Subject: Turning gripper for tube and cap handling

Hello,

We make accessories for small robots and sell them through dealers, mostly to integrators of laboratory and packing cells. Their customers want to unscrew and close caps, and to spin sample tubes in front of a reader. We need an electric two-finger gripper whose head also turns. We expect to sell 1,000 a year.

Each finger should move 10 mm (20 mm in all) at up to 33 mm/s and press with 35 N. The head must turn endlessly at up to 180 rpm with 0.3 N m, and the fingers must grip, hold and let go while it turns. Workpieces weigh up to 0.4 kg. Pressing a cap home can put 100 N along the axis, at worst on one finger. Fingers are up to 40 mm long.

The robots are small. Please keep the body within 60 mm square, the height to the finger mounting faces within 150 mm, and the mass within 1.1 kg. With the fingers' carriers open, the turning head must stay inside a 66 mm circle.

It must fit parts that our dealers already stock:
- robot adapter: four M4 screws on a 46 mm square, with centring spigots of 18.5 and 13.8 mm;
- side bracket: two M3 screws 40 mm apart, with two 3 mm pins 20 mm apart between them;
- finger blanks: two M3 screws 18 mm apart, and two 3 mm pins 8 mm apart.

Supply is 24 V, 30 W. The control belongs inside, with one 2 m cable for power, RS-485 and a few digital signals. After power-up the gripper must find its own angle and finger position. It works indoors, IP20, at 5 to 55 °C. A dealer must be able to change the control electronics with ordinary keys, without disturbing the drives.

Dealers need their margin, so parts and assembly should come to no more than 450 euros.

Regards

---

**What gripping does to turning**

Two fingers at 35 N ask 70 N of whatever drives them. A 0.4 kg workpiece weighs 3.9 N, so holding it at rest needs a friction coefficient of only 0.06. Turning is harder on the pads: 0.3 N m on a 30 mm cap needs 0.3 / (70 N × 0.015 m) = 0.29, so the fingers want rubber or serrated faces.

The hard condition is that gripping and turning happen together, without end, and that the cable never winds up.

**No wire in the head**

A motor in the head would need a slip ring. Even lying across the head, a 22 mm motor would raise the 133 mm I arrive at below to 155 mm, over the 150 mm limit before the ring is added. A slip ring is also one more costly part in a 450 euro product.

So both motors stand in the body. One turns a hollow spindle that carries the head. The other turns a pinion shaft inside it, between two racks. Equal speeds of spindle and shaft turn the head; a difference moves both jaws equally.

The price of this layout is that the grip torque reacts into the head. With a pinion of 3 mm pitch radius it is 70 N × 3 mm = 0.21 N m. In the worse direction the turning drive must therefore give 0.3 + 0.21 = 0.51 N m.

**One gearmotor, two ratios**

I buy the same gearmotor twice, for price and stock: 22 mm diameter, 24 V, 15 W at 8,000 rpm, with a 14:1 planetary gearhead. It gives 15 W / 838 rad/s = 17.9 mN m continuously. I assume 75% efficiency for each train.

- **Grip.** At 33 mm/s the pinion turns at 105 rpm in the head. Added to 180 rpm, that is 285 rpm. A 20:40 spur stage makes 28:1, so the motor runs at 7,980 rpm. It needs 0.21 / 28 / 0.75 = 10 mN m.
- **Turn.** At 28:1 this motor would need 24 mN m, more than it can hold. A 15:45 stage makes 42:1: 16.2 mN m at 7,560 rpm.

The grip drive cannot share the 42:1, as its motor would have to reach 12,000 rpm. Both pairs have 60 teeth in sum at module 0.5, so both motors stand 15 mm from the axis. The wheels lie in two planes.

**Motors on the diagonal**

Set parallel to a side, the 23 mm motor bores reach 26.5 mm from the axis. On the diagonal they reach only 22.1 mm towards each face, which leaves 4.8 mm of wall under the side grooves of a 54 mm body. The same wall with the motors parallel to a side would take 62.6 mm, over the limit. The other diagonal becomes the wire way.

**Bearings under the head**

The spindle runs in two 6802 bearings (15 × 24 × 5 mm) on either side of a 1 mm shoulder in the cap. Their centres are only 6 mm apart, which keeps the cap low. With the jaws open, 100 N on one finger acts 18 mm off the axis: 1.8 N m, or about 300 N on each bearing. So short a pair must have no play. A shim between the inner rings is chosen by gauging to leave 0 to 0.01 mm of preload.

The pinion shaft runs in two 4 × 8 × 3 mm bearings inside the spindle. The pinion's middle stands 16 mm above the upper one's. If one jaw touches first, it takes all 70 N, so a bronze bush in a bridge over the pinion holds the shaft's tip.

**Guides on edge**

Two size 7 ball guides carry the jaws. Lying flat outside the racks, with each jaw covering its 17 mm carriage, the open jaws would sweep 67.2 mm. Stood on edge against upright walls, they sweep 60.3 mm. The carriages are the long ones, 30.8 mm. With 10.2 mm of travel they need 41 mm of rail, so the rails are 42 mm long and stand 2 mm out of the walls at each end.

Each jaw's finger bar reaches across the other jaw, so both fingers sit on the centre line. The bar stands 2.5 mm in from the jaw's end; flush with it, pressing and turning a cap at full grip would take 1.03 of the carriage's usual rating. The bridge's feet are the stops, 10.2 mm of travel apart.

For a knock I take 100 N sideways at the end of a 40 mm finger, 68 mm above the turntable: 6.8 N m on one wall. A single row of two M2 screws, 2.05 mm from the wall's outer edge, would carry 1,660 N each, about 800 MPa. A toe turned inward puts a second row 7.1 mm from that edge, and its screws then see about 440 N.

**Metal and process at a thousand a year**

- **Housing:** its hollow runs the full length, so it is a 6063 extrusion. At 67.5 mm a piece that is about 70 m of profile a year, and it saves milling deep bores from solid.
- **Base, cap, turntable, walls, bridge, motor plate:** 6061, turned or milled from bar, with no casting tools to pay off. The cap's two bearing seats are turned in one chucking.
- **Jaws:** stainless 303, as they are handled and wiped.
- **Gears, pinion shaft, racks:** 16MnCr5 with case-hardened teeth.
- **Spindle:** 42CrMo4 with ground seats.

No mesh can be adjusted. Backlash of 0.08 mm leaves 0.08 / (2 tan 20°) = 0.11 mm of depth. So the dowel holes in cap and turntable are held to a position of 0.04 mm, and the rail seats, groove floors and rack tips to ±0.02 mm.

**Boards below, leads that fold**

The power board lies on a thermal pad on the base's floor, with the logic board on standoffs above it. An encoder behind each motor is absolute within one rotor turn. The head's turn takes 42 of these, so a Hall switch in the cap marks one angle of the head. The grip homes on its open stop.

The motor, encoder and index leads lie in a loop at each end of the wire way, long enough for the base to come 40 mm off the housing with its plugs in. A stiff sleeve on each bundle pushes the loop back as the base closes. The cable's moulded grommet is clamped between base and housing.

**Building and opening it**

The head is built first: spindle, turntable, pinion shaft, bridge, then each wall with its guide, jaw and rack. It slides into the cap. The shim, lower bearing, wheels and locknut follow from below, then the motors on their plate. The housing slides over them, and four cone-point screws draw it to the cap.

For service, the gripper comes off its adapter; four screws in the mounting face then free the base with both boards, and the drives stay untouched. Grease on gears, racks, bush and guides is due every six months or million movements; for the gears the housing must come off.

**Check against the brief**

Three changes that I ask for below are not yet in the model that follows: the spring under payload, the answer to one-sided pressing under 40 mm fingers, and the limit on input power. They hold up the release.

- Stroke: met, 10 mm a jaw, with 0.2 mm to spare between the stops.
- Jaw speed while turning at 180 rpm: not shown, at 7,980 of 8,000 rpm. There is no reserve for a low supply, nor for the drop in cable and input diode. The speed is to be measured at the lowest supply voltage, and a faster winding chosen if it falls short.
- Grip 35 N a finger: met by calculation. The motor could hold 125 N in sum against 70 N.
- Turning 0.3 N m at full grip: not shown, as 16.2 of 17.9 mN m rests on the assumed efficiency. The assumed efficiency is to be tested; below 68% the head needs a stronger turning motor.
- Endless turning, with grip and release on the way: met, as no wire enters the head.
- Payload 0.4 kg: met while powered, missed in a power cut or emergency stop. There is no brake, so either may drop the workpiece. A spring in the head must keep the jaws closed on it: at a friction of 0.29, holding it at rest takes 3.9 N / (2 × 0.29) = 6.7 N a finger. What the robot's stop and the coasting drives add has to be tested, room for the spring between the jaws has to be found, and the grip motor will have to open against it.
- 100 N along the axis on one finger: not shown, even if both fingers touch together. The finger stands about 13 mm from the carriage's middle both along and across the rail, so the guide sees 1.3 N m about each of two axes. With 35 N on a 40 mm finger, one of these grows to 3.3 N m, where the short carriage of this size is usually rated near 2.8 N m. The guides therefore have the long one, MGN7H, usually rated near 4.8 N m, 7.6 N m about the rail and 1,960 N. Together the loads take 3.3 / 4.8 + 1.3 / 7.6 + 100 / 1,960 = 0.91 of that. Turning a 30 mm cap with 0.3 N m meanwhile adds 10 N × 56.5 mm = 0.6 N m about the rail and makes it 0.99. That leaves no reserve, so the maker has to confirm the ratings, and the guide is to be tested under all these loads at once.
- 40 mm fingers: met by calculation for gripping alone, as 35 N × 56.5 mm puts 2.0 of 4.8 N m on each carriage; wear to be tested. If one finger touches first, it takes 70 N and its carriage 4.0 N m. The long carriage bears these, where a short one would not, but it does not bear the 5.3 N m that 100 N along the axis makes of them. Pressing off-centre workpieces home is therefore missed. This stays open: it takes a stronger guide, or the buyer's consent to shorter fingers or less force, which I have still to ask for. The knock above is no rating: it puts 5.7 N m on the guide and about 1.3 kN on each main bearing, which may dent the races. The manual must have both checked for play after one.
- Body: met, 54 mm square, with the grommet 1.2 mm proud at the rear. Height: met, 133 mm. Swept circle: met, 60.3 mm.
- Mass: met, 1.0 kg.
- Adapter, bracket and finger patterns: met, with M4 on a 46 mm square and recesses of 18.5 and 13.8 mm; M3 at 40 mm and pins at 20 mm; M3 at 18 mm and pins at 8 mm.
- 24 V, 30 W: not shown. The turning motor's shaft power peaks near 13 W, but the supply line is laid out for 1.5 A, or 36 W, with peaks of 3 A. The controller must limit the input to 1.25 A; total input to be tested.
- One 2 m cable, RS-485 and digital signals: met, with three inputs and three outputs.
- Finding angle and finger position: met, after up to one turn of the head and a run to the open stop, which lets go of any workpiece. The controller therefore waits for the robot's command before either move, so that the robot can first bring the workpiece to where it may be let go. Until then it grips at full force when told to, as even the spring asked for above may not hold a workpiece that is moved.
- IP20: met; the running gaps are 0.5 mm, and a 12.5 mm probe must stay out. 5 to 55 °C: to be tested, with both motors holding at 55 °C.
- Change of electronics: met with hex keys if the base is changed with both boards and its cable. A single board also needs a cross-head screwdriver, the lower one a 3.5 mm spanner for its standoffs as well, and a new controller needs its force calibrated. The encoder boards stay on the motors.
- 1,000 a year: met, with bar, one profile and bought drives.
- 450 euros: not costed; parts and assembly have to be priced before release. The twin gearmotors, the extrusion and the missing slip ring serve it. Shim gauging and the tight mesh sizes work against it.

design.py (build123d, millimetres) builds the pieces and their assembly, and ends with product, the parts list, where each made piece names the folder of its shop programs. Its other words: bodies: what moves as one, the first standing still; joins: how the copies of a body hold; joints: a tree, each at 0 in the pose drawn; after: joints that move first; stops: copies that meet at the end of a range; loops: pins that close a linkage; couples: gears, screws, belts and cables; cables: drawn only; order: each copy with the way it comes from, and how far; show: about six seconds of the product at work; carries: the load of its use; yearly: how many are made in a year; spec: the ratings, loads, sizes and flows of such a product; turn: leaves its place by turning; drives: what moves each axis; tools: tool points with their payload; unit: two parts of one bought reducer or screw; tolerances: datums, sizes and fits that matter, by piece. Part 1 of 2:

FILE: design.py
"""Rotary two-finger electric gripper: 20 mm stroke, 35 N, endless rotation without a slip ring.

Two gearmotors stand in the body. One turns the hollow spindle that carries the head, the other the pinion
shaft inside it. Equal speeds turn the head; a difference of speed moves the two rack jaws.
"""
from math import acos, cos, degrees, hypot, pi, radians, sin, tan

from build123d import *


def polar(radius, angle):
    return radius * cos(radians(angle)), radius * sin(radians(angle))


def four(x, y):
    return [(x, y), (-x, y), (-x, -y), (x, -y)]


def two(x, y):
    return [(x, y), (-x, -y)]


def turned(points, angle):
    return [tuple(Vector(p).rotate(Axis.Z, angle))[:2] for p in points]


# Screws and dowels
PITCH = {2: 0.4, 2.5: 0.45, 3: 0.5, 4: 0.7}
CLEAR = {2: 2.4, 2.5: 2.9}
COUNTERBORE = {2: 4.4, 2.5: 5.2}  # a head has more play than its shank
SEAT_DEPTH = {2: 2.3}
TAP_ROOM = 3  # pitches drilled beyond a blind thread
REAM_STOCK, REAM_ROOM = 0.2, 0.6  # a blind reamed hole is drilled so much smaller and deeper
DOWEL, DOWEL_HOLE = 2, 2.02  # a dowel is bonded into one piece and slides into the other
EDGE, SMALL_LEAD = 0.3, 0.15  # broken edges and lead-ins
FIT = 0.1  # play of lips and tongues
GAP = 0.5  # between what turns and what stands

# Body
SIDE, CORNER = 54, 4
BASE_H, HOUSING_H, CAP_H, NECK_H, NECK_D = 19.5, 61, 18, 4, 53
STYLE_DEPTH, STYLE_R = 0.3, 3.5
GROOVE_AT, GROOVE_W = 14.2, 3.7
PANEL_W, PANEL_H = 16.8, 37
BROW_W, BROW_H = 41, 12.5

# Base
MOUNT_SQUARE, MOUNT_DEPTH = 46, 8  # 4 x M4 for the robot's adapter plate
CENTRE_RECESSES = [(18.5, 1), (13.8, 2.5)]  # diameter and depth of the pilot recesses
BAY, BAY_R, BAY_H = 45, 12, 8.5  # room for the boards, and how far it goes on into the housing
LIP_W, LIP_H, LIP_SEAT = 0.8, 1.5, 1.7
FLOOR, FLOOR_W, LEDGE, POCKET_R = 4.7, 27, 5.5, 3.3
BASE_SCREWS, BASE_SCREW_SEAT = four(23.6, 17.6), 4.5
LEAD_POCKET, LEAD_FLOOR = (12, 6), 2.5  # under the connectors' pins
CABLE_D, CABLE_Z, GROMMET_D, GROMMET_FLANGE = 6, 15.5, 9, (12, 1.2)  # cable outlet at the rear

# Housing
SIDE_MOUNT_Z, SIDE_THREADS, SIDE_DOWELS = 33.2, 40, 20  # 2 x M3, a 3 H7 hole and a slot on each side
SIDE_THREAD_DEPTH, SIDE_DOWEL, SIDE_DOWEL_DEPTH, SIDE_SLOT = 6, 3, 4, 4
MOTOR_BORE, WAY_L, WAY_W, CORE_R = 23, 45.5, 17.4, 2  # motor bores and wire ways of the extrusion
TONGUE, TONGUE_R, TONGUE_H, TONGUE_FROM = (45, 48), 3.5, 6.5, 16
BASE_THREAD_DEPTH = 6
CONE_SEAT, CONE_DRAW = 2.8, 0.15  # the seats lie low, so the cone points draw the cap down
CROSS_Y, CROSS_Z = 19.2, 3.5
CROSS_L, CROSS_DEPTH, CONE_POINT = 5, 5.5, 0.75  # ISO 4027 M3

# Gearing
MODULE, PRESSURE, BACKLASH = 0.5, 20, 0.04
WHEEL_TEETH, MOTOR_TEETH, PINION_TEETH, PINION_SHIFT, GEARHEAD = 40, 20, 12, 0.3, 14
TURN_TEETH = 15  # the turning drive bears the grip's reaction too, so it is geared lower on the same centres
SPINDLE_TEETH = WHEEL_TEETH + MOTOR_TEETH - TURN_TEETH
MOTOR_SHIFT, WHEEL_SHIFT = 0.5, -0.5
WHEEL_FACE, MOTOR_FACE, PINION_FACE, HUB_H, HUB_R = 3.5, 4, 5.4, 4, 0.8
HUB_D, WHEEL_BOSS, GEAR_BORE, BORE_FLAT = 9, 5, 4.02, 1.51
GRIP_HUB, TURN_HUB = (HUB_D, 2.5), (6.5, 7)  # diameter and length on the motors' pinions; the hob runs out over them
CROSS_PIN, CROSS_PIN_L, END_PLAY = 1.5, 8, 0.15  # coiled spring pin ISO 8750 through shaft wheel and pinion shaft
MOTOR_OFFSET, MOTOR_ANGLE = MODULE * (WHEEL_TEETH + MOTOR_TEETH) / 2, 45
PINION_R = MODULE * PINION_TEETH / 2

# Gearmotors and their plate
MOTOR_D, MOTOR_L, GEARHEAD_L, MOTOR_PILOT, MOTOR_PCD = 22, 48, 22, 10, 16
SHAFT_D, SHAFT_FLAT, OUTPUT_L, ROTOR_D = 4, 1.5, 15, 2
PINION_SEAT = 4  # a pinion stops here, with its lead-in on the end of the flat
PLATE_T, PLATE_D, PILLAR_W, PILLAR_FROM, PILLAR_TO, PILLAR_R, WAIST_R = 3.5, 22, 16, 12.2, 17.8, 2, 2.9
PILLAR_SCREWS, PILLAR_DOWELS = four(5, 14.6), two(0, 15)
MOTORS = two(MOTOR_OFFSET, 0)
FACE_SCREWS = [polar(MOTOR_PCD / 2, a) for a in (0, 120, 240)]
MOTOR_SCREWS = [p for x, y in FACE_SCREWS for p in two(MOTOR_OFFSET + x, y)]
PLATE_HOLE, DOWEL_DEPTH, PLATE_THREAD_DEPTH, MOTOR_THREAD_DEPTH = 10.5, 3, 5.5, 3.5

# Cap and spindle, inside
CHAMBER_H = 7
MAIN_ID, MAIN_OD, MAIN_W = 15, 24, 5  # bearing 6802
SMALL_OD, SMALL_W, SMALL_SHOULDER = 8, 3, 7  # bearing MR84
INNER_SHOULDER, OUTER_SHOULDER = 17, 22
# With the spindle in the upper bearing, the depth from the cap's shoulder to that inner ring is gauged, and so is the lower
# bearing's stand-out. They choose the shim that leaves 0 to 0.01 of preload. The one drawn is as thick as the shoulder;
# most are thinner, as they take up the bearings' own end play too
SHIM_T, SHIM_STEP, THINNER_SHIMS, THICKER_SHIMS = 1, 0.01, 20, 10
SHIM_GRADES = [round(SHIM_T + k * SHIM_STEP, 2) for k in range(-THINNER_SHIMS, THICKER_SHIMS + 1)]
RING_OVERHANG = 0.6  # the journal ends inside the lower bearing, so the wheel clamps its ring with any shim
MAIN_JOURNAL, MAIN_SEAT, SMALL_SEAT = MAIN_ID - 0.004, MAIN_OD - 0.01, SMALL_OD + 0.005  # h5, M6, H6
MAIN_SEAT_BAND = [-0.007, 0.006]  # 24 M6, about the size as drawn
MESH_PLACE = 0.02  # either way, on each size that sets the depth of a gear mesh
FLANGE_D, FLANGE_T, PILOT_DEPTH, PILOT_PLAY = 28, 3, 1.5, 0.05
FLANGE_SCREWS, FLANGE_DOWEL = four(9.8, 5), (11, 0)
WHEEL_SEAT, SLIP, SPINDLE_BORE = 13, 0.02, 4.6
NUT_THREAD, NUT_PITCH, NUT_H, NUT_D, NUT_AF, RELIEF_W, RELIEF_D = 12, 0.5, 3, 17.6, 16, 1.1, 11.2
THREAD_L, KEYWAY_W, KEYWAY_TO, DRIVE_PIN_DEPTH = 3.7, 2.04, 8.6, 2.4
SHAFT_JOURNAL = SHAFT_D - SLIP  # it slides through its bearings
COLLAR_D, TIP_D, TIP_PLAY, SHAFT_TAIL = 4.9, 2, 0.04, 1.5
BUSH_D, BUSH_SEAT, BUSH_L, BUSH_FLOOR = 3, 3.2, 3, 0.8  # the bush is bonded in a wide seat, where the shaft's tip puts it
INDEX_AT, INDEX_D, INDEX_L, INDEX_WINDOW, INDEX_LIP = polar(20.5, -30), 4, 10, 2.5, 0.8
MAGNET_D, MAGNET_T, GLUE = 3, 2, 0.1

# Head
TABLE_T, TABLE_EDGE = 2, 0.2
TABLE_HUB_D, TABLE_HUB_H = 49, 2.5  # runs inside the neck
WALL_L, WALL_H, WALL_IN, WALL_OUT, WALL_R, WALL_EDGE = 38, 20, 15.2, 19.3, 2, 1
TOE_IN, TOE_H, KERB_H = 10, 2.7, 1.7
FLUTE_AT, FLUTE_W, FLUTE_FROM = 7.6, 9, 3.7
WALL_MIDDLE, WALL_THREAD_DEPTH, DOWEL_TAIL, FUNNEL_D, FUNNEL = (WALL_IN + WALL_OUT) / 2, 4.5, 1.3, 4.1, 140
# Each wall stands on two dowels and two rows of screws; 100 N on a 40 mm finger puts 440 N on a toe screw
WALL_DOWELS, WALL_SCREWS, TOE_SCREWS, TOE_SCREW_SEAT = four(13, WALL_MIDDLE), four(7, WALL_MIDDLE), four(13, 12.2), 2.1
RAIL_L, RAIL_W, RAIL_H, RAIL_PITCH, RAIL_SEAT, RAIL_Z, RAIL_PLAY = 42, 7, 4.8, 15, 16, 11.5, 0.08  # guide MGN7H
BLOCK_L, BLOCK_BODY, BLOCK_W, BLOCK_H, BLOCK_UNDER, BLOCK_X = 30.8, 21.8, 17, 8, 1.5, -4.9  # stays on the rail over the whole travel
RAIL_HOLES, RAIL_COUNTERBORE, BLOCK_SCREWS, BLOCK_THREAD_DEPTH = (-RAIL_PITCH, 0, RAIL_PITCH), 4.2, four(6.5, 6), 2.5
RIB_T, RIB_H = 4.5, 19.6
BRIDGE_L, FOOT_W, FOOT_H, FOOT_R, GUSSET_H, GUSSET_R = 50, 15.4, 5, 2, 9.5, 5
FOOT_SCREWS, FOOT_COUNTERBORE = four(21.6, 4.75), 4.8
FOOT_SCREW, FOOT_SCREW_SEAT = 2, 3  # M2 holds the feet down; the dowels take the jaws' push on the stops
FOOT_DOWELS, FOOT_DOWEL_DEPTH = two(18, 0), 2.5
WINDOW_W, WINDOW_H, WINDOW_R = 10, 15.5, 2.1  # round the pinion

# Jaws; heights from the middle of the rail
STROKE, JAW_FORCE = 10, 35  # mm and N, each jaw
TRAVEL = STROKE + 0.2  # from stop to stop
JAW_L, JAW_IN, JAW_OUT = 29, 2.6, RAIL_SEAT - BLOCK_H
JAW_LOW, JAW_STEP = -8.8, -6.2  # the step between them is the open stop
SHIELD_IN, SHIELD_OUT, SHIELD_Z, SHIELD_T, SHIELD_EDGE = 0.15, 17.3, BLOCK_W / 2, 1, 0.4
SHIELD_LIFT, SHIELD_LIFT_FROM = 0.2, 14.6  # clears the wall
BAR_W, BAR_L, BAR_LOW, BAR_TOP, BAR_END, BAR_EDGE = 8, 24, 10.7, 16.5, 0.8, 0.5
BAR_X = 8  # in from the jaw's end, for a short lever to the carriage
FINGER_THREADS, FINGER_DOWELS, FINGER_DOWEL = 18, 8, 3  # 2 x M3, 2 x 3 H7
FINGER_THREAD_DEPTH, FINGER_DOWEL_DEPTH = 5, 3.5
RACK_W, RACK_BACK, RACK_PLAY, RACK_SCREW_X, RACK_DOWEL_X = 6, 5.8, 0.15, 7, 11.5
JAW_SCREW_SEAT, RACK_SCREW_SEAT = 2.4, 2.2
RACK_LINE, RACK_GAPS = PINION_R + PINION_SHIFT * MODULE, range(-8, 3)
RACK_TIP = RACK_LINE - MODULE

# Boards and plugs
BOARD, BOARD_R, BOARD_T, BOARD_HOLE, BOARD_SCREWS, STANDOFF_H = 44, 11.5, 1.6, 2.2, four(16, 16), 4
STANDOFF_STUD, STANDOFF_THREAD = 5, 3
POWER_NOTCH, LOGIC_NOTCH = 1.5, 6
RESERVOIR_AT, RESERVOIR_ROOM, RESERVOIR_NOTCH = (-17.5, -8.2), 4, 9.7  # the capacitor's can stands in a notch of the logic board
PAD, PAD_R, PAD_SEAT = (27, 18, 1.5), 3, 4.3
ENCODER_T, ENCODER_SCREWS, SPACER_H = 1, two(0, 8), 5
REAR_SCREWS = turned(ENCODER_SCREWS, -MOTOR_ANGLE)
SOCKET_FLOOR, PLUG_GRIP = 1.3, 0.04
# Sockets: width, thickness, length along the plug's way, length when mated
MOTOR_SOCKET, SUPPLY_SOCKET, SIGNAL_SOCKET = (7.9, 4.5, 6, 8), (9, 2, 6, 7.5), (12, 2.9, 4.3, 6.3)
ENCODER_SOCKET, INDEX_SOCKET, STACK = (7, 2.9, 4.3, 6.3), (5, 2.9, 4.3, 6.3), (12.7, 3.2, 1.5)
STACK_PITCH, STACK_ROWS, STACK_PIN_L = 1.27, 10, 2
STACK_SOCKET_H = 2.3  # it stops short of the header, so the standoffs carry the upper board
MOTOR_SOCKETS, ENCODER_SOCKETS = two(18.5, -1), two(-12.5, 10)
SUPPLY_AT, SIGNAL_AT, INDEX_SOCKET_AT, STACK_AT, ENCODER_OUT_AT = (0, 10), (0, 10.5), (9.5, -16), (-1.3, -18), (-6.7, 0)
SLEEVE_BORE, SLEEVE_D, SLEEVE_L, SLEEVE_Z = 3.4, 4.4, 22, 31  # shrunk onto the leads in each wire way
SLEEVE_AT = polar(18, MOTOR_ANGLE - 90)

# Heights above the floor
HOUSING_Z = BASE_H
CAP_Z = HOUSING_Z + HOUSING_H
TABLE_Z = CAP_Z + CAP_H + NECK_H + GAP + TABLE_T
GUIDE_Z = TABLE_Z + RAIL_Z
CHAMBER_Z = CAP_Z + CHAMBER_H
WHEEL_Z = CHAMBER_Z - GAP - WHEEL_FACE
SPINDLE_Z = WHEEL_Z - NUT_H
FLANGE_Z = TABLE_Z - TABLE_T - TABLE_HUB_H + PILOT_DEPTH
SHAFT_WHEEL_Z = SPINDLE_Z - GAP - WHEEL_FACE
SHAFT_Z = SHAFT_WHEEL_Z - HUB_H - SHAFT_TAIL
PLATE_Z = CHAMBER_Z - GAP - OUTPUT_L
ENCODER_Z = PLATE_Z - MOTOR_L - SPACER_H - ENCODER_T
LOGIC_Z = LEDGE + BOARD_T + STANDOFF_H

# Lengths that follow from them
NECK_TOP = CAP_H + NECK_H
NECK_FLOOR = NECK_TOP - TABLE_HUB_H
INDEX_FACE = NECK_FLOOR - INDEX_LIP
SPINDLE_L, SPINDLE_STEP = FLANGE_Z - SPINDLE_Z, CHAMBER_Z + RING_OVERHANG - SPINDLE_Z
DRIVE_PIN_Z = SPINDLE_STEP - DOWEL
PILLAR_H = CHAMBER_Z - PLATE_Z
COLLAR_FROM, PINION_FROM = FLANGE_Z - SHAFT_Z, GUIDE_Z - PINION_FACE / 2 - SHAFT_Z
BUSH_Z, TIP_FROM = WINDOW_H + BUSH_FLOOR, PINION_FROM + PINION_FACE + BUSH_FLOOR
SHAFT_L = TABLE_Z + BUSH_Z + BUSH_L - SHAFT_Z
BOSS_TOP = WHEEL_FACE + GAP - END_PLAY

ON_FLOOR = (Align.CENTER, Align.CENTER, Align.MIN)
HANGING = (Align.CENTER, Align.CENTER, Align.MAX)


# Features that several pieces share

def level(z):
    return Plane.XY.offset(z)


def top(points, z):
    """Places on a face that looks up."""
    return [Location((x, y, z)) for x, y in points]


def under(points, z):
    """Places on a face that looks down."""
    return [Location((x, y, z), (180, 0, 0)) for x, y in points]


def side_face(angle, distance=SIDE / 2):
    """An upright face that looks along the angle: x runs across it and y up."""
    return Plane(origin=polar(distance, angle), x_dir=polar(1, angle + 90), z_dir=polar(1, angle))


def tapped(places, d, depth):
    with Locations(*places):
        Cylinder(d / 2, depth, align=HANGING, mode=Mode.SUBTRACT)
        Cylinder((d - PITCH[d]) / 2, depth + TAP_ROOM * PITCH[d], align=HANGING, mode=Mode.SUBTRACT)


def bored(places, d, depth, lead=0):
    with Locations(*places):
        Cylinder(d / 2, depth, align=HANGING, mode=Mode.SUBTRACT)
        if lead:
            Cone(d / 2, d / 2 + lead, lead, align=HANGING, mode=Mode.SUBTRACT)


def reamed(places, d, depth, lead=EDGE):
    bored(places, d, depth, lead)
    bored(places, round(d - REAM_STOCK, 1), depth + REAM_ROOM)


def counterbored(places, d, depth, seat=None):
    bored(places, CLEAR[d], depth)
    bored(places, COUNTERBORE[d], seat or SEAT_DEPTH[d])


def half_section(points):
    with BuildSketch(Plane.XZ) as section:
        Polygon((0, points[0][1]), *points, (0, points[-1][1]), align=None)
    return section.sketch


def grooved(d, z, width):
    with BuildSketch(level(z)) as ring:
        Circle(d)
        Circle(d / 2, mode=Mode.SUBTRACT)
    extrude(ring.sketch, width, mode=Mode.SUBTRACT)


def tip_radius(teeth, shift=0):
    return MODULE * (teeth / 2 + 1 + shift)


def tooth_gaps(teeth, z, shift=0):
    """The gaps of an involute gear that has a tooth on +x."""
    pitch, alpha = MODULE * teeth / 2, radians(PRESSURE)
    base, root, rim = pitch * cos(alpha), pitch - (1.25 - shift) * MODULE, tip_radius(teeth, shift) + 0.05
    thick = MODULE * (pi / 2 + 2 * shift * tan(alpha)) - BACKLASH

    def half_gap(r):
        roll = acos(min(base / r, 1))
        return 180 / teeth - degrees(thick / 2 / pitch + tan(alpha) - alpha - tan(roll) + roll)

    start = max(base, root)
    radii = (start, (2 * start + rim) / 3, (start + 2 * rim) / 3, rim)
    with BuildSketch() as gap:
        with BuildLine():
            for way in (1, -1):
                Spline([polar(r, way * half_gap(r)) for r in radii])
                if root < base:
                    Line(polar(root, way * half_gap(root)), polar(base, way * half_gap(base)))
            for r in (root, rim):
                ThreePointArc(polar(r, -half_gap(r)), (r, 0), polar(r, half_gap(r)))
        make_face()
    with BuildSketch(level(z)) as gaps:
        with PolarLocations(0, teeth, start_angle=180 / teeth):
            add(gap.sketch)
    return gaps.sketch


# Body

def base_floor():
    """The floor between the four ledges that carry the boards."""
    with BuildSketch() as floor:
        RectangleRounded(BAY, FLOOR_W, POCKET_R)
        RectangleRounded(FLOOR_W, BAY, POCKET_R)
    return floor.sketch


def lead_pockets():
    with BuildSketch() as pockets:
        with Locations(*MOTOR_SOCKETS):
            SlotOverall(*LEAD_POCKET, rotation=90)
        with Locations(STACK_AT):
            SlotOverall(STACK[0] + 4, LEAD_POCKET[1])
    return pockets.sketch


def make_base():
    with BuildPart() as base:
        with BuildSketch():
            RectangleRounded(SIDE, SIDE, CORNER)
        extrude(amount=BASE_H)
        chamfer(base.edges().filter_by(Plane.XY), EDGE)
        with BuildSketch(level(BASE_H)):
            RectangleRounded(BAY + 2 * LIP_W, BAY + 2 * LIP_W, BAY_R + LIP_W)
        extrude(amount=LIP_H)
        chamfer(base.edges().group_by(Axis.Z)[-1], EDGE)
        with BuildSketch(level(LEDGE)):
            RectangleRounded(BAY, BAY, BAY_R)
        extrude(amount=BASE_H, mode=Mode.SUBTRACT)
        extrude(level(FLOOR) * base_floor(), LEDGE - FLOOR, mode=Mode.SUBTRACT)
        extrude(level(LEAD_FLOOR) * lead_pockets(), FLOOR - LEAD_FLOOR, mode=Mode.SUBTRACT)
        with BuildSketch(level(PAD_SEAT)):
            RectangleRounded(PAD[0] + 2 * EDGE, PAD[1] + 2 * EDGE, POCKET_R)
        extrude(amount=FLOOR - PAD_SEAT, mode=Mode.SUBTRACT)
        # Notch for the grommet
        with BuildSketch(side_face(90)):
            with Locations((0, CABLE_Z + GROMMET_D / 2)):
                SlotCenterToCenter(GROMMET_D, GROMMET_D, rotation=90)
        extrude(amount=(BAY - SIDE) / 2, mode=Mode.SUBTRACT)
        for d, depth in CENTRE_RECESSES:
            bored(under([(0, 0)], 0), d, depth, EDGE)
        tapped(under(four(MOUNT_SQUARE / 2, MOUNT_SQUARE / 2), 0), 4, MOUNT_DEPTH)
        counterbored(under(BASE_SCREWS, 0), 2.5, BASE_H, BASE_SCREW_SEAT)
        bored(top(BOARD_SCREWS, LEDGE), 2, LEDGE)
    return base.part


def housing_core():
    """The hollow of the extrusion: two motor bores across a wire way."""
    with BuildSketch() as core:
        SlotOverall(WAY_L, WAY_W, rotation=MOTOR_ANGLE + 90)
        with PolarLocations(MOTOR_OFFSET, 2, MOTOR_ANGLE):
            Circle(MOTOR_BORE / 2)
        fillet([v for v in core.vertices() if abs(abs(Vector(v).dot(Vector(polar(1, MOTOR_ANGLE)))) - WAY_W / 2) < 0.01
                and Vector(v).length < MOTOR_OFFSET], CORE_R)
    return core.sketch


def make_housing():
    with BuildPart() as housing:
        with BuildSketch():
            RectangleRounded(SIDE, SIDE, CORNER)
        extrude(amount=HOUSING_H)
        chamfer(housing.edges().filter_by(Plane.XY), EDGE)
        # Two tongues that stand in the cap
        with BuildSketch(level(HOUSING_H)):
            RectangleRounded(*TONGUE, TONGUE_R)
        extrude(amount=TONGUE_H)
        chamfer(housing.edges().group_by(Axis.Z)[-1], EDGE)
        with Locations((0, 0, HOUSING_H)):
            Box(SIDE, 2 * TONGUE_FROM, TONGUE_H, align=ON_FLOOR, mode=Mode.SUBTRACT)
        extrude(housing_core(), HOUSING_H + TONGUE_H, mode=Mode.SUBTRACT)
        # Room for the leads, and the seat of the base's lip
        for more, depth in ((0, BAY_H), (LIP_W + FIT / 2, LIP_SEAT)):
            with BuildSketch():
                RectangleRounded(BAY + 2 * more, BAY + 2 * more, BAY_R + more)
            extrude(amount=depth, mode=Mode.SUBTRACT)
        for angle in (0, 90, 180, 270):
            with BuildSketch(side_face(angle)):
                with Locations((-GROOVE_AT, HOUSING_H / 2), (GROOVE_AT, HOUSING_H / 2)):
                    Rectangle(GROOVE_W, HOUSING_H + 2)
                if angle in (90, 270):
                    with Locations((0, HOUSING_H / 2)):
                        RectangleRounded(PANEL_W, PANEL_H, STYLE_R)
            extrude(amount=-STYLE_DEPTH, taper=45, mode=Mode.SUBTRACT)
        for angle in (0, 180):
            face = side_face(angle)
            threads = [face * Pos(0, SIDE_MOUNT_Z + z) for _, z in two(0, SIDE_THREADS / 2)]
            bored(threads, 3, SIDE_THREAD_DEPTH, SMALL_LEAD)
            tapped(threads, 3, SIDE_THREAD_DEPTH)
            reamed([face * Pos(0, SIDE_MOUNT_Z - SIDE_DOWELS / 2)], SIDE_DOWEL, SIDE_DOWEL_DEPTH)
            for more, depth, taper in ((0, SIDE_DOWEL_DEPTH, 0), (2 * EDGE, EDGE, 45)):
                with BuildSketch(face):
                    with Locations((0, SIDE_MOUNT_Z + SIDE_DOWELS / 2)):
                        SlotOverall(SIDE_SLOT + more, SIDE_DOWEL + more, rotation=90)
                extrude(amount=-depth, taper=taper, mode=Mode.SUBTRACT)
            with Locations(*[side_face(angle, TONGUE[0] / 2) * Pos(y, HOUSING_H + CROSS_Z - CONE_DRAW) for y in (-CROSS_Y, CROSS_Y)]):
                Cone(0, CONE_SEAT / 2, CONE_SEAT / 2, align=HANGING, mode=Mode.SUBTRACT)
        tapped(under(BASE_SCREWS, 0), 2.5, BASE_THREAD_DEPTH)
    return housing.part


def make_cap():
    with BuildPart() as cap:
        with BuildSketch():
            RectangleRounded(SIDE, SIDE, CORNER)
        extrude(amount=CAP_H)
        chamfer(cap.edges().filter_by(Plane.XY), EDGE)
        with Locations((0, 0, CAP_H)):
            Cylinder(NECK_D / 2, NECK_H, align=ON_FLOOR)
        chamfer(cap.edges().group_by(Axis.Z)[-1], EDGE)
        for angle in (0, 90, 180, 270):
            with BuildSketch(side_face(angle)):
                with Locations((0, CAP_H)):
                    RectangleRounded(BROW_W, 2 * BROW_H, STYLE_R)
            extrude(amount=-STYLE_DEPTH, taper=45, mode=Mode.SUBTRACT)
        # Gear chamber, which takes the housing's tongues
        for more, depth, taper in ((FIT, CHAMBER_H, 0), (FIT + 2 * EDGE, EDGE, 45)):
            with BuildSketch():
                RectangleRounded(TONGUE[0] + more, TONGUE[1] + more, TONGUE_R + more / 2)
            extrude(amount=depth, taper=taper, mode=Mode.SUBTRACT)
        # Steps round turntable and flange; a bearing seat on each side of the shoulder
        centre = [(0, 0)]
        bored(top(centre, NECK_TOP), TABLE_HUB_D + 2 * GAP, TABLE_HUB_H)
        bored(top(centre, NECK_FLOOR), FLANGE_D + 2 * GAP, NECK_FLOOR - CAP_H)
        bored(top(centre, CAP_H), MAIN_SEAT, MAIN_W, EDGE)
        bored(top(centre, CAP_H), OUTER_SHOULDER, CAP_H)
        bored(under(centre, CHAMBER_H), MAIN_SEAT, MAIN_W, EDGE)
        tapped(under(turned(PILLAR_SCREWS, MOTOR_ANGLE), CHAMBER_H), 2.5, PLATE_THREAD_DEPTH)
        reamed(under(turned(PILLAR_DOWELS, MOTOR_ANGLE), CHAMBER_H), DOWEL_HOLE, DOWEL_DEPTH + GAP)
        # The index sensor goes in from the chamber, up to a lip
        bored(under([INDEX_AT], CHAMBER_H), INDEX_D + GLUE, INDEX_FACE - CHAMBER_H)
        bored(top([INDEX_AT], NECK_FLOOR), INDEX_WINDOW, NECK_FLOOR)
        bored([side_face(a) * Pos(y, CROSS_Z) for a in (0, 180) for y in (-CROSS_Y, CROSS_Y)], 3, CROSS_DEPTH, SMALL_LEAD)
    return cap.part


def plate_outline():
    with BuildSketch() as outline:
        RectangleRounded(PILLAR_W, 2 * PILLAR_TO, PILLAR_R)
        with Locations(*MOTORS):
            Circle(PLATE_D / 2)
        fillet([v for v in outline.vertices() if abs(abs(v.X) - PILLAR_W / 2) < 0.01 and abs(v.Y) < PILLAR_FROM], WAIST_R)
    return outline.sketch


def make_motor_plate():
    with BuildPart() as plate:
        extrude(plate_outline(), PILLAR_H)
        with Locations((0, 0, PLATE_T)):
            Box(2 * SIDE, 2 * PILLAR_FROM, PILLAR_H, align=ON_FLOOR, mode=Mode.SUBTRACT)
        bored(under([(0, 0)], 0), PLATE_HOLE, PLATE_T, EDGE)
        bored(under(MOTORS, 0), MOTOR_PILOT, PLATE_T, EDGE)
        counterbored(top(MOTOR_SCREWS, PLATE_T), 2, PLATE_T)
        bored(top(PILLAR_SCREWS, PILLAR_H), CLEAR[2.5], PILLAR_H)
        reamed(top(PILLAR_DOWELS, PILLAR_H), DOWEL_HOLE, DOWEL_DEPTH)
    return plate.part


# Spindle, shaft and gears

def spindle_outline():
    """Radius and height, from the threaded end to the flange's face."""
    thread, seat, journal = NUT_THREAD / 2, (WHEEL_SEAT - SLIP) / 2, MAIN_JOURNAL / 2
    flange, neck = (FLANGE_D - PILOT_PLAY) / 2, SPINDLE_L - FLANGE_T
    return [(thread - GAP, 0), (thread, GAP), (thread, THREAD_L), (seat - SMALL_LEAD, THREAD_L), (seat, THREAD_L + SMALL_LEAD),
            (seat, SPINDLE_STEP), (journal - EDGE, SPINDLE_STEP), (journal, SPINDLE_STEP + EDGE), (journal, neck - GAP),
            (INNER_SHOULDER / 2, neck - GAP), (INNER_SHOULDER / 2, neck), (flange, neck), (flange, SPINDLE_L - EDGE),
            (flange - EDGE, SPINDLE_L)]


def make_spindle():
    with BuildPart() as spindle:
        revolve(half_section(spindle_outline()), Axis.Z)
        grooved(RELIEF_D, THREAD_L - RELIEF_W, RELIEF_W)
        bored(top([(0, 0)], SPINDLE_L), SPINDLE_BORE, SPINDLE_L)
        ends = top([(0, 0)], SPINDLE_L) + under([(0, 0)], 0)
        bored(ends, SMALL_SHOULDER, SMALL_W + GAP)
        bored(ends, SMALL_SEAT, SMALL_W, EDGE)
        bored(top(FLANGE_SCREWS, SPINDLE_L), 2.5, FLANGE_T)
        bored(top([FLANGE_DOWEL], SPINDLE_L), DOWEL_HOLE, FLANGE_T)
        bored([side_face(0, WHEEL_SEAT / 2) * Pos(0, DRIVE_PIN_Z)], DOWEL_HOLE, DRIVE_PIN_DEPTH)
    return spindle.part


def make_shim():
    with BuildPart() as shim:
        Cylinder(INNER_SHOULDER / 2, SHIM_T, align=ON_FLOOR)
        bored(under([(0, 0)], 0), MAIN_ID + FIT, SHIM_T, SMALL_LEAD)
    return shim.part


def make_locknut():
    with BuildPart() as nut:
        with BuildSketch():
            RegularPolygon(NUT_AF / 2, 6, major_radius=False)
            Circle(NUT_D / 2, mode=Mode.INTERSECT)
        extrude(amount=NUT_H)
        Hole(NUT_THREAD / 2)
    return nut.part


def make_spindle_wheel():
    with BuildPart() as wheel:
        Cylinder(tip_radius(SPINDLE_TEETH, WHEEL_SHIFT), WHEEL_FACE, align=ON_FLOOR)
        extrude(tooth_gaps(SPINDLE_TEETH, 0, WHEEL_SHIFT), WHEEL_FACE, dir=(0, 0, 1), mode=Mode.SUBTRACT)
        Cylinder(INNER_SHOULDER / 2, WHEEL_FACE + GAP, align=ON_FLOOR)
        bored(top([(0, 0)], WHEEL_FACE + GAP), WHEEL_SEAT, WHEEL_FACE + GAP, EDGE)
        Box(KEYWAY_TO, KEYWAY_W, WHEEL_FACE + GAP, align=(Align.MIN, Align.CENTER, Align.MIN), mode=Mode.SUBTRACT)
    return wheel.part


def make_shaft_wheel():
    with BuildPart() as wheel:
        Cylinder(tip_radius(WHEEL_TEETH, WHEEL_SHIFT), WHEEL_FACE, align=ON_FLOOR)
        extrude(tooth_gaps(WHEEL_TEETH, 0, WHEEL_SHIFT), WHEEL_FACE, dir=(0, 0, 1), mode=Mode.SUBTRACT)
        Cylinder(WHEEL_BOSS / 2, BOSS_TOP, align=ON_FLOOR)
        Cylinder(HUB_D / 2, HUB_H, align=HANGING)
        fillet(wheel.edges().filter_by(GeomType.CIRCLE).filter_by_position(Axis.Z, -0.01, 0.01).sort_by(SortBy.RADIUS)[0], HUB_R)
        bored(top([(0, 0)], BOSS_TOP), GEAR_BORE, BOSS_TOP + HUB_H, SMALL_LEAD)
        bored([side_face(0, HUB_D / 2) * Pos(0, -HUB_H / 2)], CROSS_PIN, HUB_D)
    return wheel.part


def d_bore():
    """The bore of a pinion on a gearmotor's flatted shaft."""
    with BuildSketch() as bore:
        Circle(GEAR_BORE / 2)
        with Locations((BORE_FLAT, 0)):
            Rectangle(GEAR_BORE, GEAR_BORE, align=(Align.MIN, Align.CENTER), mode=Mode.SUBTRACT)
    return bore.sketch


def driving_pinion(teeth, hub_d, hub_l):
    with BuildPart() as pinion:
        Cylinder(tip_radius(teeth, MOTOR_SHIFT), MOTOR_FACE, align=ON_FLOOR)
        extrude(tooth_gaps(teeth, 0, MOTOR_SHIFT), MOTOR_FACE, dir=(0, 0, 1), mode=Mode.SUBTRACT)
        Cylinder(hub_d / 2, hub_l, align=HANGING)
        extrude(d_bore(), OUTPUT_L, both=True, mode=Mode.SUBTRACT)
        mouth = GEAR_BORE / 2 + EDGE
        with Locations(*top([(0, 0)], MOTOR_FACE), *under([(0, 0)], -hub_l)):
            Cone(0, mouth, mouth, align=HANGING, mode=Mode.SUBTRACT)
    return pinion.part


def make_turn_pinion():
    return driving_pinion(TURN_TEETH, *TURN_HUB)


def make_motor_pinion():
    return driving_pinion(MOTOR_TEETH, *GRIP_HUB)


def shaft_outline():
    """Radius and height, from the tail over the pinion to the tip that runs in the bridge."""
    journal, blank, tip = SHAFT_JOURNAL / 2, tip_radius(PINION_TEETH, PINION_SHIFT), (TIP_D - TIP_PLAY) / 2
    collar, pinion_to = COLLAR_D / 2, PINION_FROM + PINION_FACE
    return [(journal - EDGE, 0), (journal, EDGE), (journal, COLLAR_FROM), (collar, COLLAR_FROM), (collar, PINION_FROM),
            (blank, PINION_FROM), (blank, pinion_to), (collar, pinion_to), (collar, TIP_FROM), (tip, TIP_FROM),
            (tip, SHAFT_L - EDGE), (tip - EDGE, SHAFT_L)]


def make_pinion_shaft():
    with BuildPart() as shaft:
        revolve(half_section(shaft_outline()), Axis.Z)
        extrude(tooth_gaps(PINION_TEETH, PINION_FROM, PINION_SHIFT), PINION_FACE, dir=(0, 0, 1), mode=Mode.SUBTRACT)
        bored([side_face(0, SHAFT_D / 2) * Pos(0, SHAFT_TAIL + HUB_H / 2)], CROSS_PIN, SHAFT_D)
    return shaft.part


# Head

def kerbs():
    """Two low ribs: the bridge stands between them; the rail walls slide up to them, and then take their dowels."""
    inner, outer = FOOT_W / 2 + FIT, TOE_IN - FIT
    with BuildSketch() as ribs:
        with Locations(*two(0, (inner + outer) / 2)):
            Rectangle(WALL_L, outer - inner)
    return ribs.sketch


def make_turntable():
    thick = TABLE_T + TABLE_HUB_H
    with BuildPart() as table:
        Cylinder(NECK_D / 2, TABLE_T, align=HANGING)
        chamfer(table.edges().filter_by(GeomType.CIRCLE), TABLE_EDGE)
        Cylinder(TABLE_HUB_D / 2, thick, align=HANGING)
        extrude(kerbs(), KERB_H)
        bored(under([(0, 0)], -thick), FLANGE_D, PILOT_DEPTH, EDGE)
        bored(top([(0, 0)], 0), SMALL_SHOULDER, thick)
        bored(top(FLANGE_SCREWS, 0), CLEAR[2.5], thick)
        bored(top([FLANGE_DOWEL], 0), DOWEL_HOLE, thick)
        bored(top(FOOT_SCREWS, 0), FOOT_SCREW, thick)
        reamed(top(FOOT_DOWELS, 0), DOWEL_HOLE, FOOT_DOWEL_DEPTH)
        counterbored(under(WALL_SCREWS, -thick), 2, thick)
        counterbored(under(TOE_SCREWS, -thick), 2, thick, TOE_SCREW_SEAT)
        # The walls' dowels go in from below, through funnels in which their tails can be gripped
        bored(under(WALL_DOWELS, -thick), FUNNEL_D, DOWEL_TAIL)
        with Locations(*under(WALL_DOWELS, DOWEL_TAIL - thick)):
            Cone(0, FUNNEL_D / 2, FUNNEL_D / 2 / tan(radians(FUNNEL / 2)), align=HANGING, mode=Mode.SUBTRACT)
        bored(top(WALL_DOWELS, 0), DOWEL_HOLE, thick)
        bored(under([INDEX_AT], -thick), MAGNET_D + GLUE, MAGNET_T)
    return table.part


def wall_plan(inner):
    with BuildSketch() as plan:
        with Locations((0, inner)):
            Rectangle(WALL_L, WALL_OUT - inner, align=(Align.CENTER, Align.MIN))
        fillet(plan.vertices().group_by(Axis.Y)[-1], WALL_R)
    return plan.sketch


def make_rail_wall():
    with BuildPart() as wall:
        extrude(wall_plan(WALL_IN), WALL_H)
        chamfer(wall.edges().group_by(Axis.Z)[-1].sort_by(Axis.Y)[1:], WALL_EDGE)
        extrude(wall_plan(TOE_IN), TOE_H)
        with BuildSketch(side_face(90, WALL_OUT)):
            with Locations((-FLUTE_AT, WALL_H), (FLUTE_AT, WALL_H)):
                RectangleRounded(FLUTE_W, 2 * (WALL_H - FLUTE_FROM), STYLE_R)
        extrude(amount=-STYLE_DEPTH, taper=45, mode=Mode.SUBTRACT)
        # Seat of the MGN7 rail
        with Locations((0, RAIL_SEAT, RAIL_Z)):
            Box(WALL_L, RAIL_H, RAIL_W + RAIL_PLAY, align=(Align.CENTER, Align.MAX, Align.CENTER), mode=Mode.SUBTRACT)
        bored([side_face(90, WALL_OUT) * Pos(x, RAIL_Z) for x in RAIL_HOLES], 2, WALL_OUT - RAIL_SEAT)
        tapped(under(WALL_SCREWS[:2], 0), 2, WALL_THREAD_DEPTH)
        bored(under(TOE_SCREWS[:2], 0), 2, TOE_H)
        reamed(under(WALL_DOWELS[:2], 0), DOWEL_HOLE, DOWEL_DEPTH + GAP)
    return wall.part


def rib_profile():
    """The bridge's rib with a gusset at each end: x along it, y up."""
    toe = BRIDGE_L / 2 - EDGE
    half = [(toe, 0), (toe, FOOT_H), (WALL_L / 2, GUSSET_H), (WALL_L / 2, RIB_H)]
    with BuildSketch() as rib:
        Polygon(*half, *[(-x, z) for x, z in reversed(half)], align=None)
        fillet(rib.vertices().group_by(Axis.Y)[2], GUSSET_R)
    return rib.sketch


def make_bridge():
    with BuildPart() as bridge:
        # The feet's inner faces are the jaws' stops
        with BuildSketch():
            RectangleRounded(BRIDGE_L, FOOT_W, FOOT_R)
        extrude(amount=FOOT_H)
        chamfer(bridge.edges().group_by(Axis.Z)[-1], EDGE)
        Box(JAW_L, FOOT_W, FOOT_H, align=ON_FLOOR, mode=Mode.SUBTRACT)
        extrude(Plane.XZ * rib_profile(), RIB_T / 2, both=True)
        with BuildSketch(Plane.XZ):
            RectangleRounded(WINDOW_W, 2 * WINDOW_H, WINDOW_R)
        extrude(amount=RIB_T, both=True, mode=Mode.SUBTRACT)
        bored(top([(0, 0)], RIB_H), BUSH_SEAT, RIB_H - BUSH_Z, SMALL_LEAD)
        bored(top([(0, 0)], RIB_H), CLEAR[TIP_D], RIB_H)
        reamed(under(FOOT_DOWELS, 0), DOWEL_HOLE, DOWEL_DEPTH)
        bored(top(FOOT_SCREWS, FOOT_H), CLEAR[FOOT_SCREW], FOOT_H)
        bored(top(FOOT_SCREWS, FOOT_H), FOOT_COUNTERBORE, FOOT_SCREW_SEAT)
    return bridge.part


def make_jaw():
    shield_top = SHIELD_Z + SHIELD_T
    with BuildPart() as jaw:
        # Finger bar, which reaches across the other jaw
        with BuildSketch(level(shield_top)) as plan:
            with Locations((BAR_X, 0)):
                Rectangle(BAR_W, BAR_L)
            chamfer(plan.vertices(), EDGE)
        extrude(amount=BAR_TOP - shield_top)
        for plane, at, width, edge in ((Plane.XZ, BAR_X, BAR_W, BAR_EDGE), (Plane.YZ, 0, BAR_L, BAR_END)):
            with BuildSketch(plane) as view:
                with Locations((at, BAR_TOP / 2)):
                    Rectangle(width, BAR_TOP)
                chamfer(view.vertices().group_by(Axis.Y)[-1], edge)
            extrude(amount=JAW_L, both=True, mode=Mode.INTERSECT)
        with Locations((0, SHIELD_IN, BAR_LOW)):
            Box(JAW_L, BAR_L, BAR_LOW, align=(Align.CENTER, Align.MAX, Align.MAX), mode=Mode.SUBTRACT)
        # Slide, with the shield that covers rib, carriage and wall
        with BuildSketch(Plane.YZ):
            Polygon((JAW_IN, JAW_LOW), (JAW_OUT, JAW_LOW), (JAW_OUT, SHIELD_Z), (SHIELD_LIFT_FROM, SHIELD_Z),
                    (SHIELD_LIFT_FROM, SHIELD_Z + SHIELD_LIFT), (SHIELD_OUT, SHIELD_Z + SHIELD_LIFT),
                    (SHIELD_OUT, shield_top - SHIELD_EDGE), (SHIELD_OUT - SHIELD_EDGE, shield_top),
                    (SHIELD_IN, shield_top), (SHIELD_IN, SHIELD_Z), (JAW_IN, SHIELD_Z), align=None)
        extrude(amount=JAW_L / 2, both=True)
        with Locations((JAW_L / 2 - TRAVEL, 0, JAW_STEP)):
            Box(TRAVEL, JAW_OUT, JAW_STEP - JAW_LOW, align=(Align.MIN, Align.MIN, Align.MAX), mode=Mode.SUBTRACT)
        Box(JAW_L, 2 * RACK_BACK, RACK_W + RACK_PLAY, mode=Mode.SUBTRACT)
        inside = Plane.XZ.offset(-JAW_IN)
        counterbored([inside * Pos(BLOCK_X + x, z) for x, z in BLOCK_SCREWS], 2, JAW_OUT - JAW_IN, JAW_SCREW_SEAT)
        bored([inside * Pos(RACK_SCREW_X, 0)], 2, JAW_OUT - JAW_IN)
        bored([inside * Pos(RACK_DOWEL_X, 0)], DOWEL_HOLE, JAW_OUT - JAW_IN)
        threads = top([(BAR_X, y) for _, y in two(0, FINGER_THREADS / 2)], BAR_TOP)
        bored(threads, 3, FINGER_THREAD_DEPTH, SMALL_LEAD)
        tapped(threads, 3, FINGER_THREAD_DEPTH)
        reamed(top([(BAR_X, y) for _, y in two(0, FINGER_DOWELS / 2)], BAR_TOP), FINGER_DOWEL, FINGER_DOWEL_DEPTH, SMALL_LEAD)
    return jaw.part


def make_rack():
    half, slope = pi * MODULE / 4 + BACKLASH / 2, tan(radians(PRESSURE))
    wide, narrow = half + MODULE * slope, half - 1.25 * MODULE * slope
    with BuildPart() as rack:
        with Locations((0, RACK_TIP)):
            Box(JAW_L, RACK_BACK - RACK_TIP, RACK_W, align=(Align.CENTER, Align.MIN, Align.CENTER))
        with BuildSketch():
            with Locations(*[(k * pi * MODULE, RACK_LINE) for k in RACK_GAPS]):
                Polygon((-wide, -MODULE), (wide, -MODULE), (narrow, 1.25 * MODULE), (-narrow, 1.25 * MODULE), align=None)
        extrude(amount=RACK_W, both=True, mode=Mode.SUBTRACT)
        face = Plane.XZ.offset(-RACK_TIP)
        counterbored([face * Pos(RACK_SCREW_X, 0)], 2, RACK_BACK, RACK_SCREW_SEAT)
        bored([face * Pos(RACK_DOWEL_X, 0)], DOWEL_HOLE, RACK_BACK)
    return rack.part


# Boards

def board_outline(cable_notch, socket_notches=()):
    with BuildSketch() as outline:
        RectangleRounded(BOARD, BOARD, BOARD_R)
        with Locations((0, BOARD / 2)):
            RectangleRounded(GROMMET_FLANGE[0] + 1, 2 * cable_notch, 1, mode=Mode.SUBTRACT)
        for x, y in socket_notches:
            with Locations((x * BOARD / 2 / abs(x), y)):
                RectangleRounded(BOARD - 2 * abs(x) + MOTOR_SOCKET[1] + 1.2, MOTOR_SOCKET[0] + 1.2, 1, mode=Mode.SUBTRACT)
    return outline.sketch


def make_power_board():
    with BuildPart() as board:
        extrude(board_outline(POWER_NOTCH), BOARD_T)
        bored(top(BOARD_SCREWS, BOARD_T), BOARD_HOLE, BOARD_T)
    return board.part


def make_logic_board():
    with BuildPart() as board:
        extrude(board_outline(LOGIC_NOTCH, MOTOR_SOCKETS), BOARD_T)
        with BuildSketch():
            with Locations((RESERVOIR_AT[0] + RESERVOIR_ROOM, RESERVOIR_AT[1] - RESERVOIR_ROOM)):
                RectangleRounded(BOARD, RESERVOIR_NOTCH, 1, align=(Align.MAX, Align.MIN))
        extrude(amount=BOARD_T, mode=Mode.SUBTRACT)
        bored(top(BOARD_SCREWS, BOARD_T), BOARD_HOLE, BOARD_T)
    return board.part


def make_encoder_board():
    with BuildPart() as board:
        Cylinder(MOTOR_D / 2, ENCODER_T, align=ON_FLOOR)
        bored(top(ENCODER_SCREWS, ENCODER_T), BOARD_HOLE, ENCODER_T)
    return board.part


def make_thermal_pad():
    with BuildPart() as pad:
        with BuildSketch():
            RectangleRounded(*PAD[:2], PAD_R)
        extrude(amount=PAD[2])
    return pad.part


# Bought parts

def make_gearmotor():
    """Origin on the mounting face."""
    with BuildPart() as case:
        Cylinder(MOTOR_D / 2, GEARHEAD_L, align=HANGING)
        chamfer(case.edges().filter_by(GeomType.CIRCLE), EDGE)
        with Locations((0, 0, -GEARHEAD_L)):
            Cylinder(MOTOR_D / 2, MOTOR_L - GEARHEAD_L, align=HANGING)
        Cylinder((MOTOR_PILOT - SLIP) / 2, 1.5, align=ON_FLOOR)
        for d, z, depth in ((SHAFT_D + 0.06, 1.5, 8), (18, -6, 14), (10, -GEARHEAD_L - 3, 19), (ROTOR_D + 0.06, 0, MOTOR_L)):
            bored(top([(0, 0)], z), d, depth)
        bored(top(FACE_SCREWS, 0) + under(REAR_SCREWS, -MOTOR_L), 2, MOTOR_THREAD_DEPTH)
    return case.part


def make_gearmotor_output():
    with BuildPart() as output:
        revolve(half_section([(8.5, -16), (8.5, -6.05), (SHAFT_D / 2, -6.05), (SHAFT_D / 2, OUTPUT_L - EDGE),
                              (SHAFT_D / 2 - EDGE, OUTPUT_L)]), Axis.Z)
        with Locations((SHAFT_FLAT, 0, PINION_SEAT + EDGE)):
            Box(SHAFT_D, SHAFT_D, OUTPUT_L, align=(Align.MIN, Align.CENTER, Align.MIN), mode=Mode.SUBTRACT)
    return output.part


def make_gearmotor_rotor():
    with BuildPart() as rotor:
        for d, low, high in ((ROTOR_D, -MOTOR_L - GAP - MAGNET_T, -17), (9, -43.95, -25.05), (5, -19.5, -16.5)):
            with Locations((0, 0, low)):
                Cylinder(d / 2, high - low, align=ON_FLOOR)
    return rotor.part


def rail_section(play=0):
    """Across the rail, which stands on z = 0; the notches are its ball tracks."""
    with BuildSketch(Plane.YZ) as section:
        Rectangle(RAIL_W + 2 * play, RAIL_H + play, align=(Align.CENTER, Align.MIN))
        with Locations((-RAIL_W / 2, RAIL_H - 1.5), (RAIL_W / 2, RAIL_H - 1.5)):
            Circle(0.6 - play, mode=Mode.SUBTRACT)
    return section.sketch


def make_rail():
    with BuildPart() as rail:
        extrude(rail_section(), RAIL_L / 2, both=True)
        for d, depth in ((CLEAR[2], RAIL_H), (RAIL_COUNTERBORE, SEAT_DEPTH[2])):
            bored(top([(x, 0) for x in RAIL_HOLES], RAIL_H), d, depth)
    return rail.part


def make_carriage():
    with BuildPart() as block:
        with Locations((0, 0, BLOCK_UNDER)):
            Box(BLOCK_L, BLOCK_W - 0.4, BLOCK_H - BLOCK_UNDER - 0.2, align=ON_FLOOR)  # end caps and wipers
            Box(BLOCK_BODY, BLOCK_W, BLOCK_H - BLOCK_UNDER, align=ON_FLOOR)
        extrude(rail_section(0.03), BLOCK_L, both=True, mode=Mode.SUBTRACT)
        bored(top(BLOCK_SCREWS, BLOCK_H), 2, BLOCK_THREAD_DEPTH)
    return block.part


def make_ring(bore, outside, width, edge=0):
    with BuildPart() as ring:
        Cylinder(outside / 2, width, align=ON_FLOOR)
        Hole(bore / 2)
        if edge:
            chamfer(ring.edges().filter_by(GeomType.CIRCLE), edge)
    return ring.part


def make_pin(d, length):
    with BuildPart() as pin:
        Cylinder(d / 2, length, align=ON_FLOOR)
        chamfer(pin.edges().filter_by(GeomType.CIRCLE), 0.2)
    return pin.part


def hexagon(across_flats, z):
    with BuildSketch(level(z)) as section:
        RegularPolygon(across_flats / 2, 6, major_radius=False)
    return section.sketch


def make_screw(d, length, kind="cap"):
    head, high, crown, key = {("cap", 2): (3.8, 2, 0.2, 1.5), ("cap", 2.5): (4.5, 2.5, 0.25, 2),
                              ("button", 2.5): (4.7, 1.4, 1.1, 1.5), ("pan", 2): (4, 1.6, 0.8, None)}[kind, d]
    with BuildPart() as screw:
        Cylinder(d / 2, length, align=HANGING)
        chamfer(screw.edges().sort_by(Axis.Z)[0], 0.12 * d)
        Cylinder(head / 2, high, align=ON_FLOOR)
        fillet(screw.edges().sort_by(Axis.Z)[-1], crown)
        if key:
            extrude(hexagon(key, high), -0.55 * high, mode=Mode.SUBTRACT)
        else:
            with Locations(Location((0, 0, high)), Location((0, 0, high), 90)):
                Box(d, d / 4, d / 2, align=HANGING, mode=Mode.SUBTRACT)
    return screw.part


def make_set_screw(d, length, point):
    with BuildPart() as screw:
        Cylinder(d / 2, length, align=HANGING)
        chamfer(screw.edges().sort_by(Axis.Z)[0], (d - point) / 2)
        extrude(hexagon(d / 2, 0), -0.4 * length, mode=Mode.SUBTRACT)
    return screw.part


def make_standoff():
    with BuildPart() as standoff:
        extrude(hexagon(3.5, 0), STANDOFF_H)
        Cylinder(1, STANDOFF_STUD, align=HANGING)
        bored(top([(0, 0)], STANDOFF_H), 2, STANDOFF_THREAD)
    return standoff.part


def make_grommet():
    wall, (flange, thick) = (SIDE - BAY) / 2, GROMMET_FLANGE
    with BuildPart() as grommet:
        Cylinder(GROMMET_D / 2, wall, align=HANGING)
        with Locations((0, 0, 0), (0, 0, -wall - thick)):
            Cylinder(flange / 2, thick, align=ON_FLOOR)
        Hole(CABLE_D / 2)
    return grommet.part


def plug_section(size, z, grip=0):
    """A plug's body with the rib that keys it."""
    with BuildSketch(level(z)) as section:
        Rectangle(size[0] - 1.2 + grip, size[1] - 0.8)
        Rectangle(1, size[1] / 2, align=(Align.CENTER, Align.MIN))
    return section.sketch


def make_socket(size):
    with BuildPart() as socket:
        Box(*size[:3], align=ON_FLOOR)
        extrude(plug_section(size, SOCKET_FLOOR), size[2], mode=Mode.SUBTRACT)
    return socket.part


def make_plug(size):
    with BuildPart() as plug:
        extrude(plug_section(size, SOCKET_FLOOR, PLUG_GRIP), size[3] - SOCKET_FLOOR)
    return plug.part


def stack_pins():
    with BuildSketch(level(STACK[2])) as pins:
        with GridLocations(STACK_PITCH, STACK_PITCH, STACK_ROWS, 2):
            Rectangle(0.4, 0.4)
    return pins.sketch

def make_stack_header():
    with BuildPart() as header:
        Box(*STACK, align=ON_FLOOR)
        extrude(stack_pins(), STACK_PIN_L)
    return header.part


def make_stack_socket():
    with BuildPart() as socket:
        with Locations((0, 0, STANDOFF_H)):
            Box(*STACK[:2], STACK_SOCKET_H, align=HANGING)
        extrude(stack_pins(), STACK_PIN_L + FIT, mode=Mode.SUBTRACT)
    return socket.part


# Where things stand

def lying(at, z, size, angle):
    """A side-entry socket on a board, its middle over the point and its mouth toward the angle."""
    return Pos(*at, z + size[1] / 2) * side_face(angle, -size[2] / 2).location


def in_mesh(teeth, wheel_teeth):
    """The turn of a motor's pinion that brings a gap to its wheel's tooth."""
    return Rot(0, 0, (180 + (180 + MOTOR_ANGLE * wheel_teeth) / teeth) % (360 / teeth))


SIDES = [Rot(0, 0, 0), Rot(0, 0, 180)]  # right jaw and turning drive; left jaw and grip drive
PLATE_AT = Location((0, 0, PLATE_Z), MOTOR_ANGLE)
MOTOR_AT = [side * PLATE_AT * Pos(MOTOR_OFFSET, 0) for side in SIDES]
OUTPUT_AT = [MOTOR_AT[0] * in_mesh(TURN_TEETH, SPINDLE_TEETH), MOTOR_AT[1] * in_mesh(MOTOR_TEETH, WHEEL_TEETH)]
ENCODER_AT = [side * Pos(*polar(MOTOR_OFFSET, MOTOR_ANGLE), ENCODER_Z) for side in SIDES]
JAW_AT = [side * Pos(0, 0, GUIDE_Z) for side in SIDES]
RAIL_AT = [place * Plane.XZ.offset(-RAIL_SEAT).location for place in JAW_AT]
MOTOR_PLUG_AT = [side * Location((*MOTOR_SOCKETS[0], LEDGE + BOARD_T), 90) for side in SIDES]
SUPPLY_PLUG_AT = lying(SUPPLY_AT, LEDGE + BOARD_T, SUPPLY_SOCKET, 90)
SIGNAL_PLUG_AT = lying(SIGNAL_AT, LOGIC_Z + BOARD_T, SIGNAL_SOCKET, 90)
ENCODER_OUTLET_AT = [place * lying(ENCODER_OUT_AT, ENCODER_T, ENCODER_SOCKET, 180) for place in ENCODER_AT]
ENCODER_INLET_AT = top(ENCODER_SOCKETS, LOGIC_Z + BOARD_T)
INDEX_PLUG_AT = Pos(*INDEX_SOCKET_AT, LOGIC_Z + BOARD_T)

if __name__ == "__main__":
    wall, jaw, rack, rail, carriage = make_rail_wall(), make_jaw(), make_rack(), make_rail(), make_carriage()
    motor, output, rotor = make_gearmotor(), make_gearmotor_output(), make_gearmotor_rotor()
    encoder_board, standoff = make_encoder_board(), make_standoff()
    main_inner, main_outer = make_ring(MAIN_ID, 17.9, MAIN_W, EDGE), make_ring(18, MAIN_OD, MAIN_W, EDGE)
    small_inner, small_outer = make_ring(SHAFT_D, 5.4, SMALL_W, 0.15), make_ring(5.5, SMALL_OD, SMALL_W, 0.15)
    main_at = [Pos(0, 0, CHAMBER_Z), Pos(0, 0, CHAMBER_Z + MAIN_W + SHIM_T)]
    small_at = [Pos(0, 0, SPINDLE_Z), Pos(0, 0, FLANGE_Z - SMALL_W)]
    m2 = {length: make_screw(2, length) for length in (3, 4, 5, 6)}
    long_screw, dowel = make_screw(2.5, 20), make_pin(DOWEL, 6)
    cross_face = TONGUE[0] / 2 - (CONE_SEAT - CONE_POINT) / 2 + CROSS_L
    table_under = TABLE_Z - TABLE_T - TABLE_HUB_H
    assembly = Compound(children=[
        Pos(0, 0, 0) * make_base(),  # Base-1
        Pos(0, 0, HOUSING_Z) * make_housing(),  # Housing-1
        Pos(0, 0, CAP_Z) * make_cap(),  # Cap-1
        *[place * long_screw for place in under(BASE_SCREWS, BASE_SCREW_SEAT)],  # Base screw
        *[side_face(a, cross_face) * Pos(y, CAP_Z + CROSS_Z) * make_set_screw(3, CROSS_L, CONE_POINT)
          for a in (0, 180) for y in (-CROSS_Y, CROSS_Y)],  # Cross screw

        Pos(0, 0, SPINDLE_Z) * make_spindle(),  # Spindle-1
        *[place * main_outer for place in main_at],  # Main outer ring
        *[place * main_inner for place in main_at],  # Main inner ring
        Pos(0, 0, CHAMBER_Z + MAIN_W) * make_shim(),  # Shim-1
        Pos(0, 0, WHEEL_Z) * make_spindle_wheel(),  # Spindle wheel-1
        side_face(0, WHEEL_SEAT / 2 - DRIVE_PIN_DEPTH) * Pos(0, SPINDLE_Z + DRIVE_PIN_Z) * make_pin(DOWEL, 4),  # Drive pin-1
        Pos(0, 0, SPINDLE_Z) * make_locknut(),  # Locknut-1
        Pos(0, 0, SHAFT_Z) * make_pinion_shaft(),  # Pinion shaft-1
        *[place * small_outer for place in small_at],  # Shaft outer ring
        *[place * small_inner for place in small_at],  # Shaft inner ring
        Pos(0, 0, SHAFT_WHEEL_Z) * make_shaft_wheel(),  # Shaft wheel-1
        side_face(0, -CROSS_PIN_L / 2) * Pos(0, SHAFT_WHEEL_Z - HUB_H / 2) * make_pin(CROSS_PIN, CROSS_PIN_L),  # Cross pin-1

        PLATE_AT * make_motor_plate(),  # Motor plate-1
        *[PLATE_AT * place * dowel for place in top(PILLAR_DOWELS, PILLAR_H - DOWEL_DEPTH)],  # Plate dowel
        *[PLATE_AT * place * long_screw for place in under(PILLAR_SCREWS, 0)],  # Plate screw
        *[place * motor for place in MOTOR_AT],  # Gearmotor
        *[place * output for place in OUTPUT_AT],  # Gearmotor output
        *[place * rotor for place in MOTOR_AT],  # Gearmotor rotor
        *[place * hole * m2[4] for place in MOTOR_AT for hole in top(FACE_SCREWS, PLATE_T - SEAT_DEPTH[2])],  # Motor screw
        OUTPUT_AT[0] * Pos(0, 0, PINION_SEAT + TURN_HUB[1]) * make_turn_pinion(),  # Turn pinion-1
        OUTPUT_AT[1] * Location((0, 0, PINION_SEAT + MOTOR_FACE), (180, 0, 0)) * make_motor_pinion(),  # Motor pinion-1

        Pos(0, 0, TABLE_Z) * make_turntable(),  # Turntable-1
        Pos(*FLANGE_DOWEL, FLANGE_Z - FLANGE_T) * make_pin(DOWEL, 5),  # Flange dowel-1
        *[place * make_screw(2.5, 6, "button") for place in top(FLANGE_SCREWS, TABLE_Z)],  # Flange screw
        Pos(0, 0, TABLE_Z) * make_bridge(),  # Bridge-1
        *[place * make_pin(DOWEL, 5) for place in top(FOOT_DOWELS, TABLE_Z - FOOT_DOWEL_DEPTH)],  # Bridge dowel
        Pos(0, 0, TABLE_Z + BUSH_Z) * make_ring(TIP_D, BUSH_D, BUSH_L),  # Tip bush-1
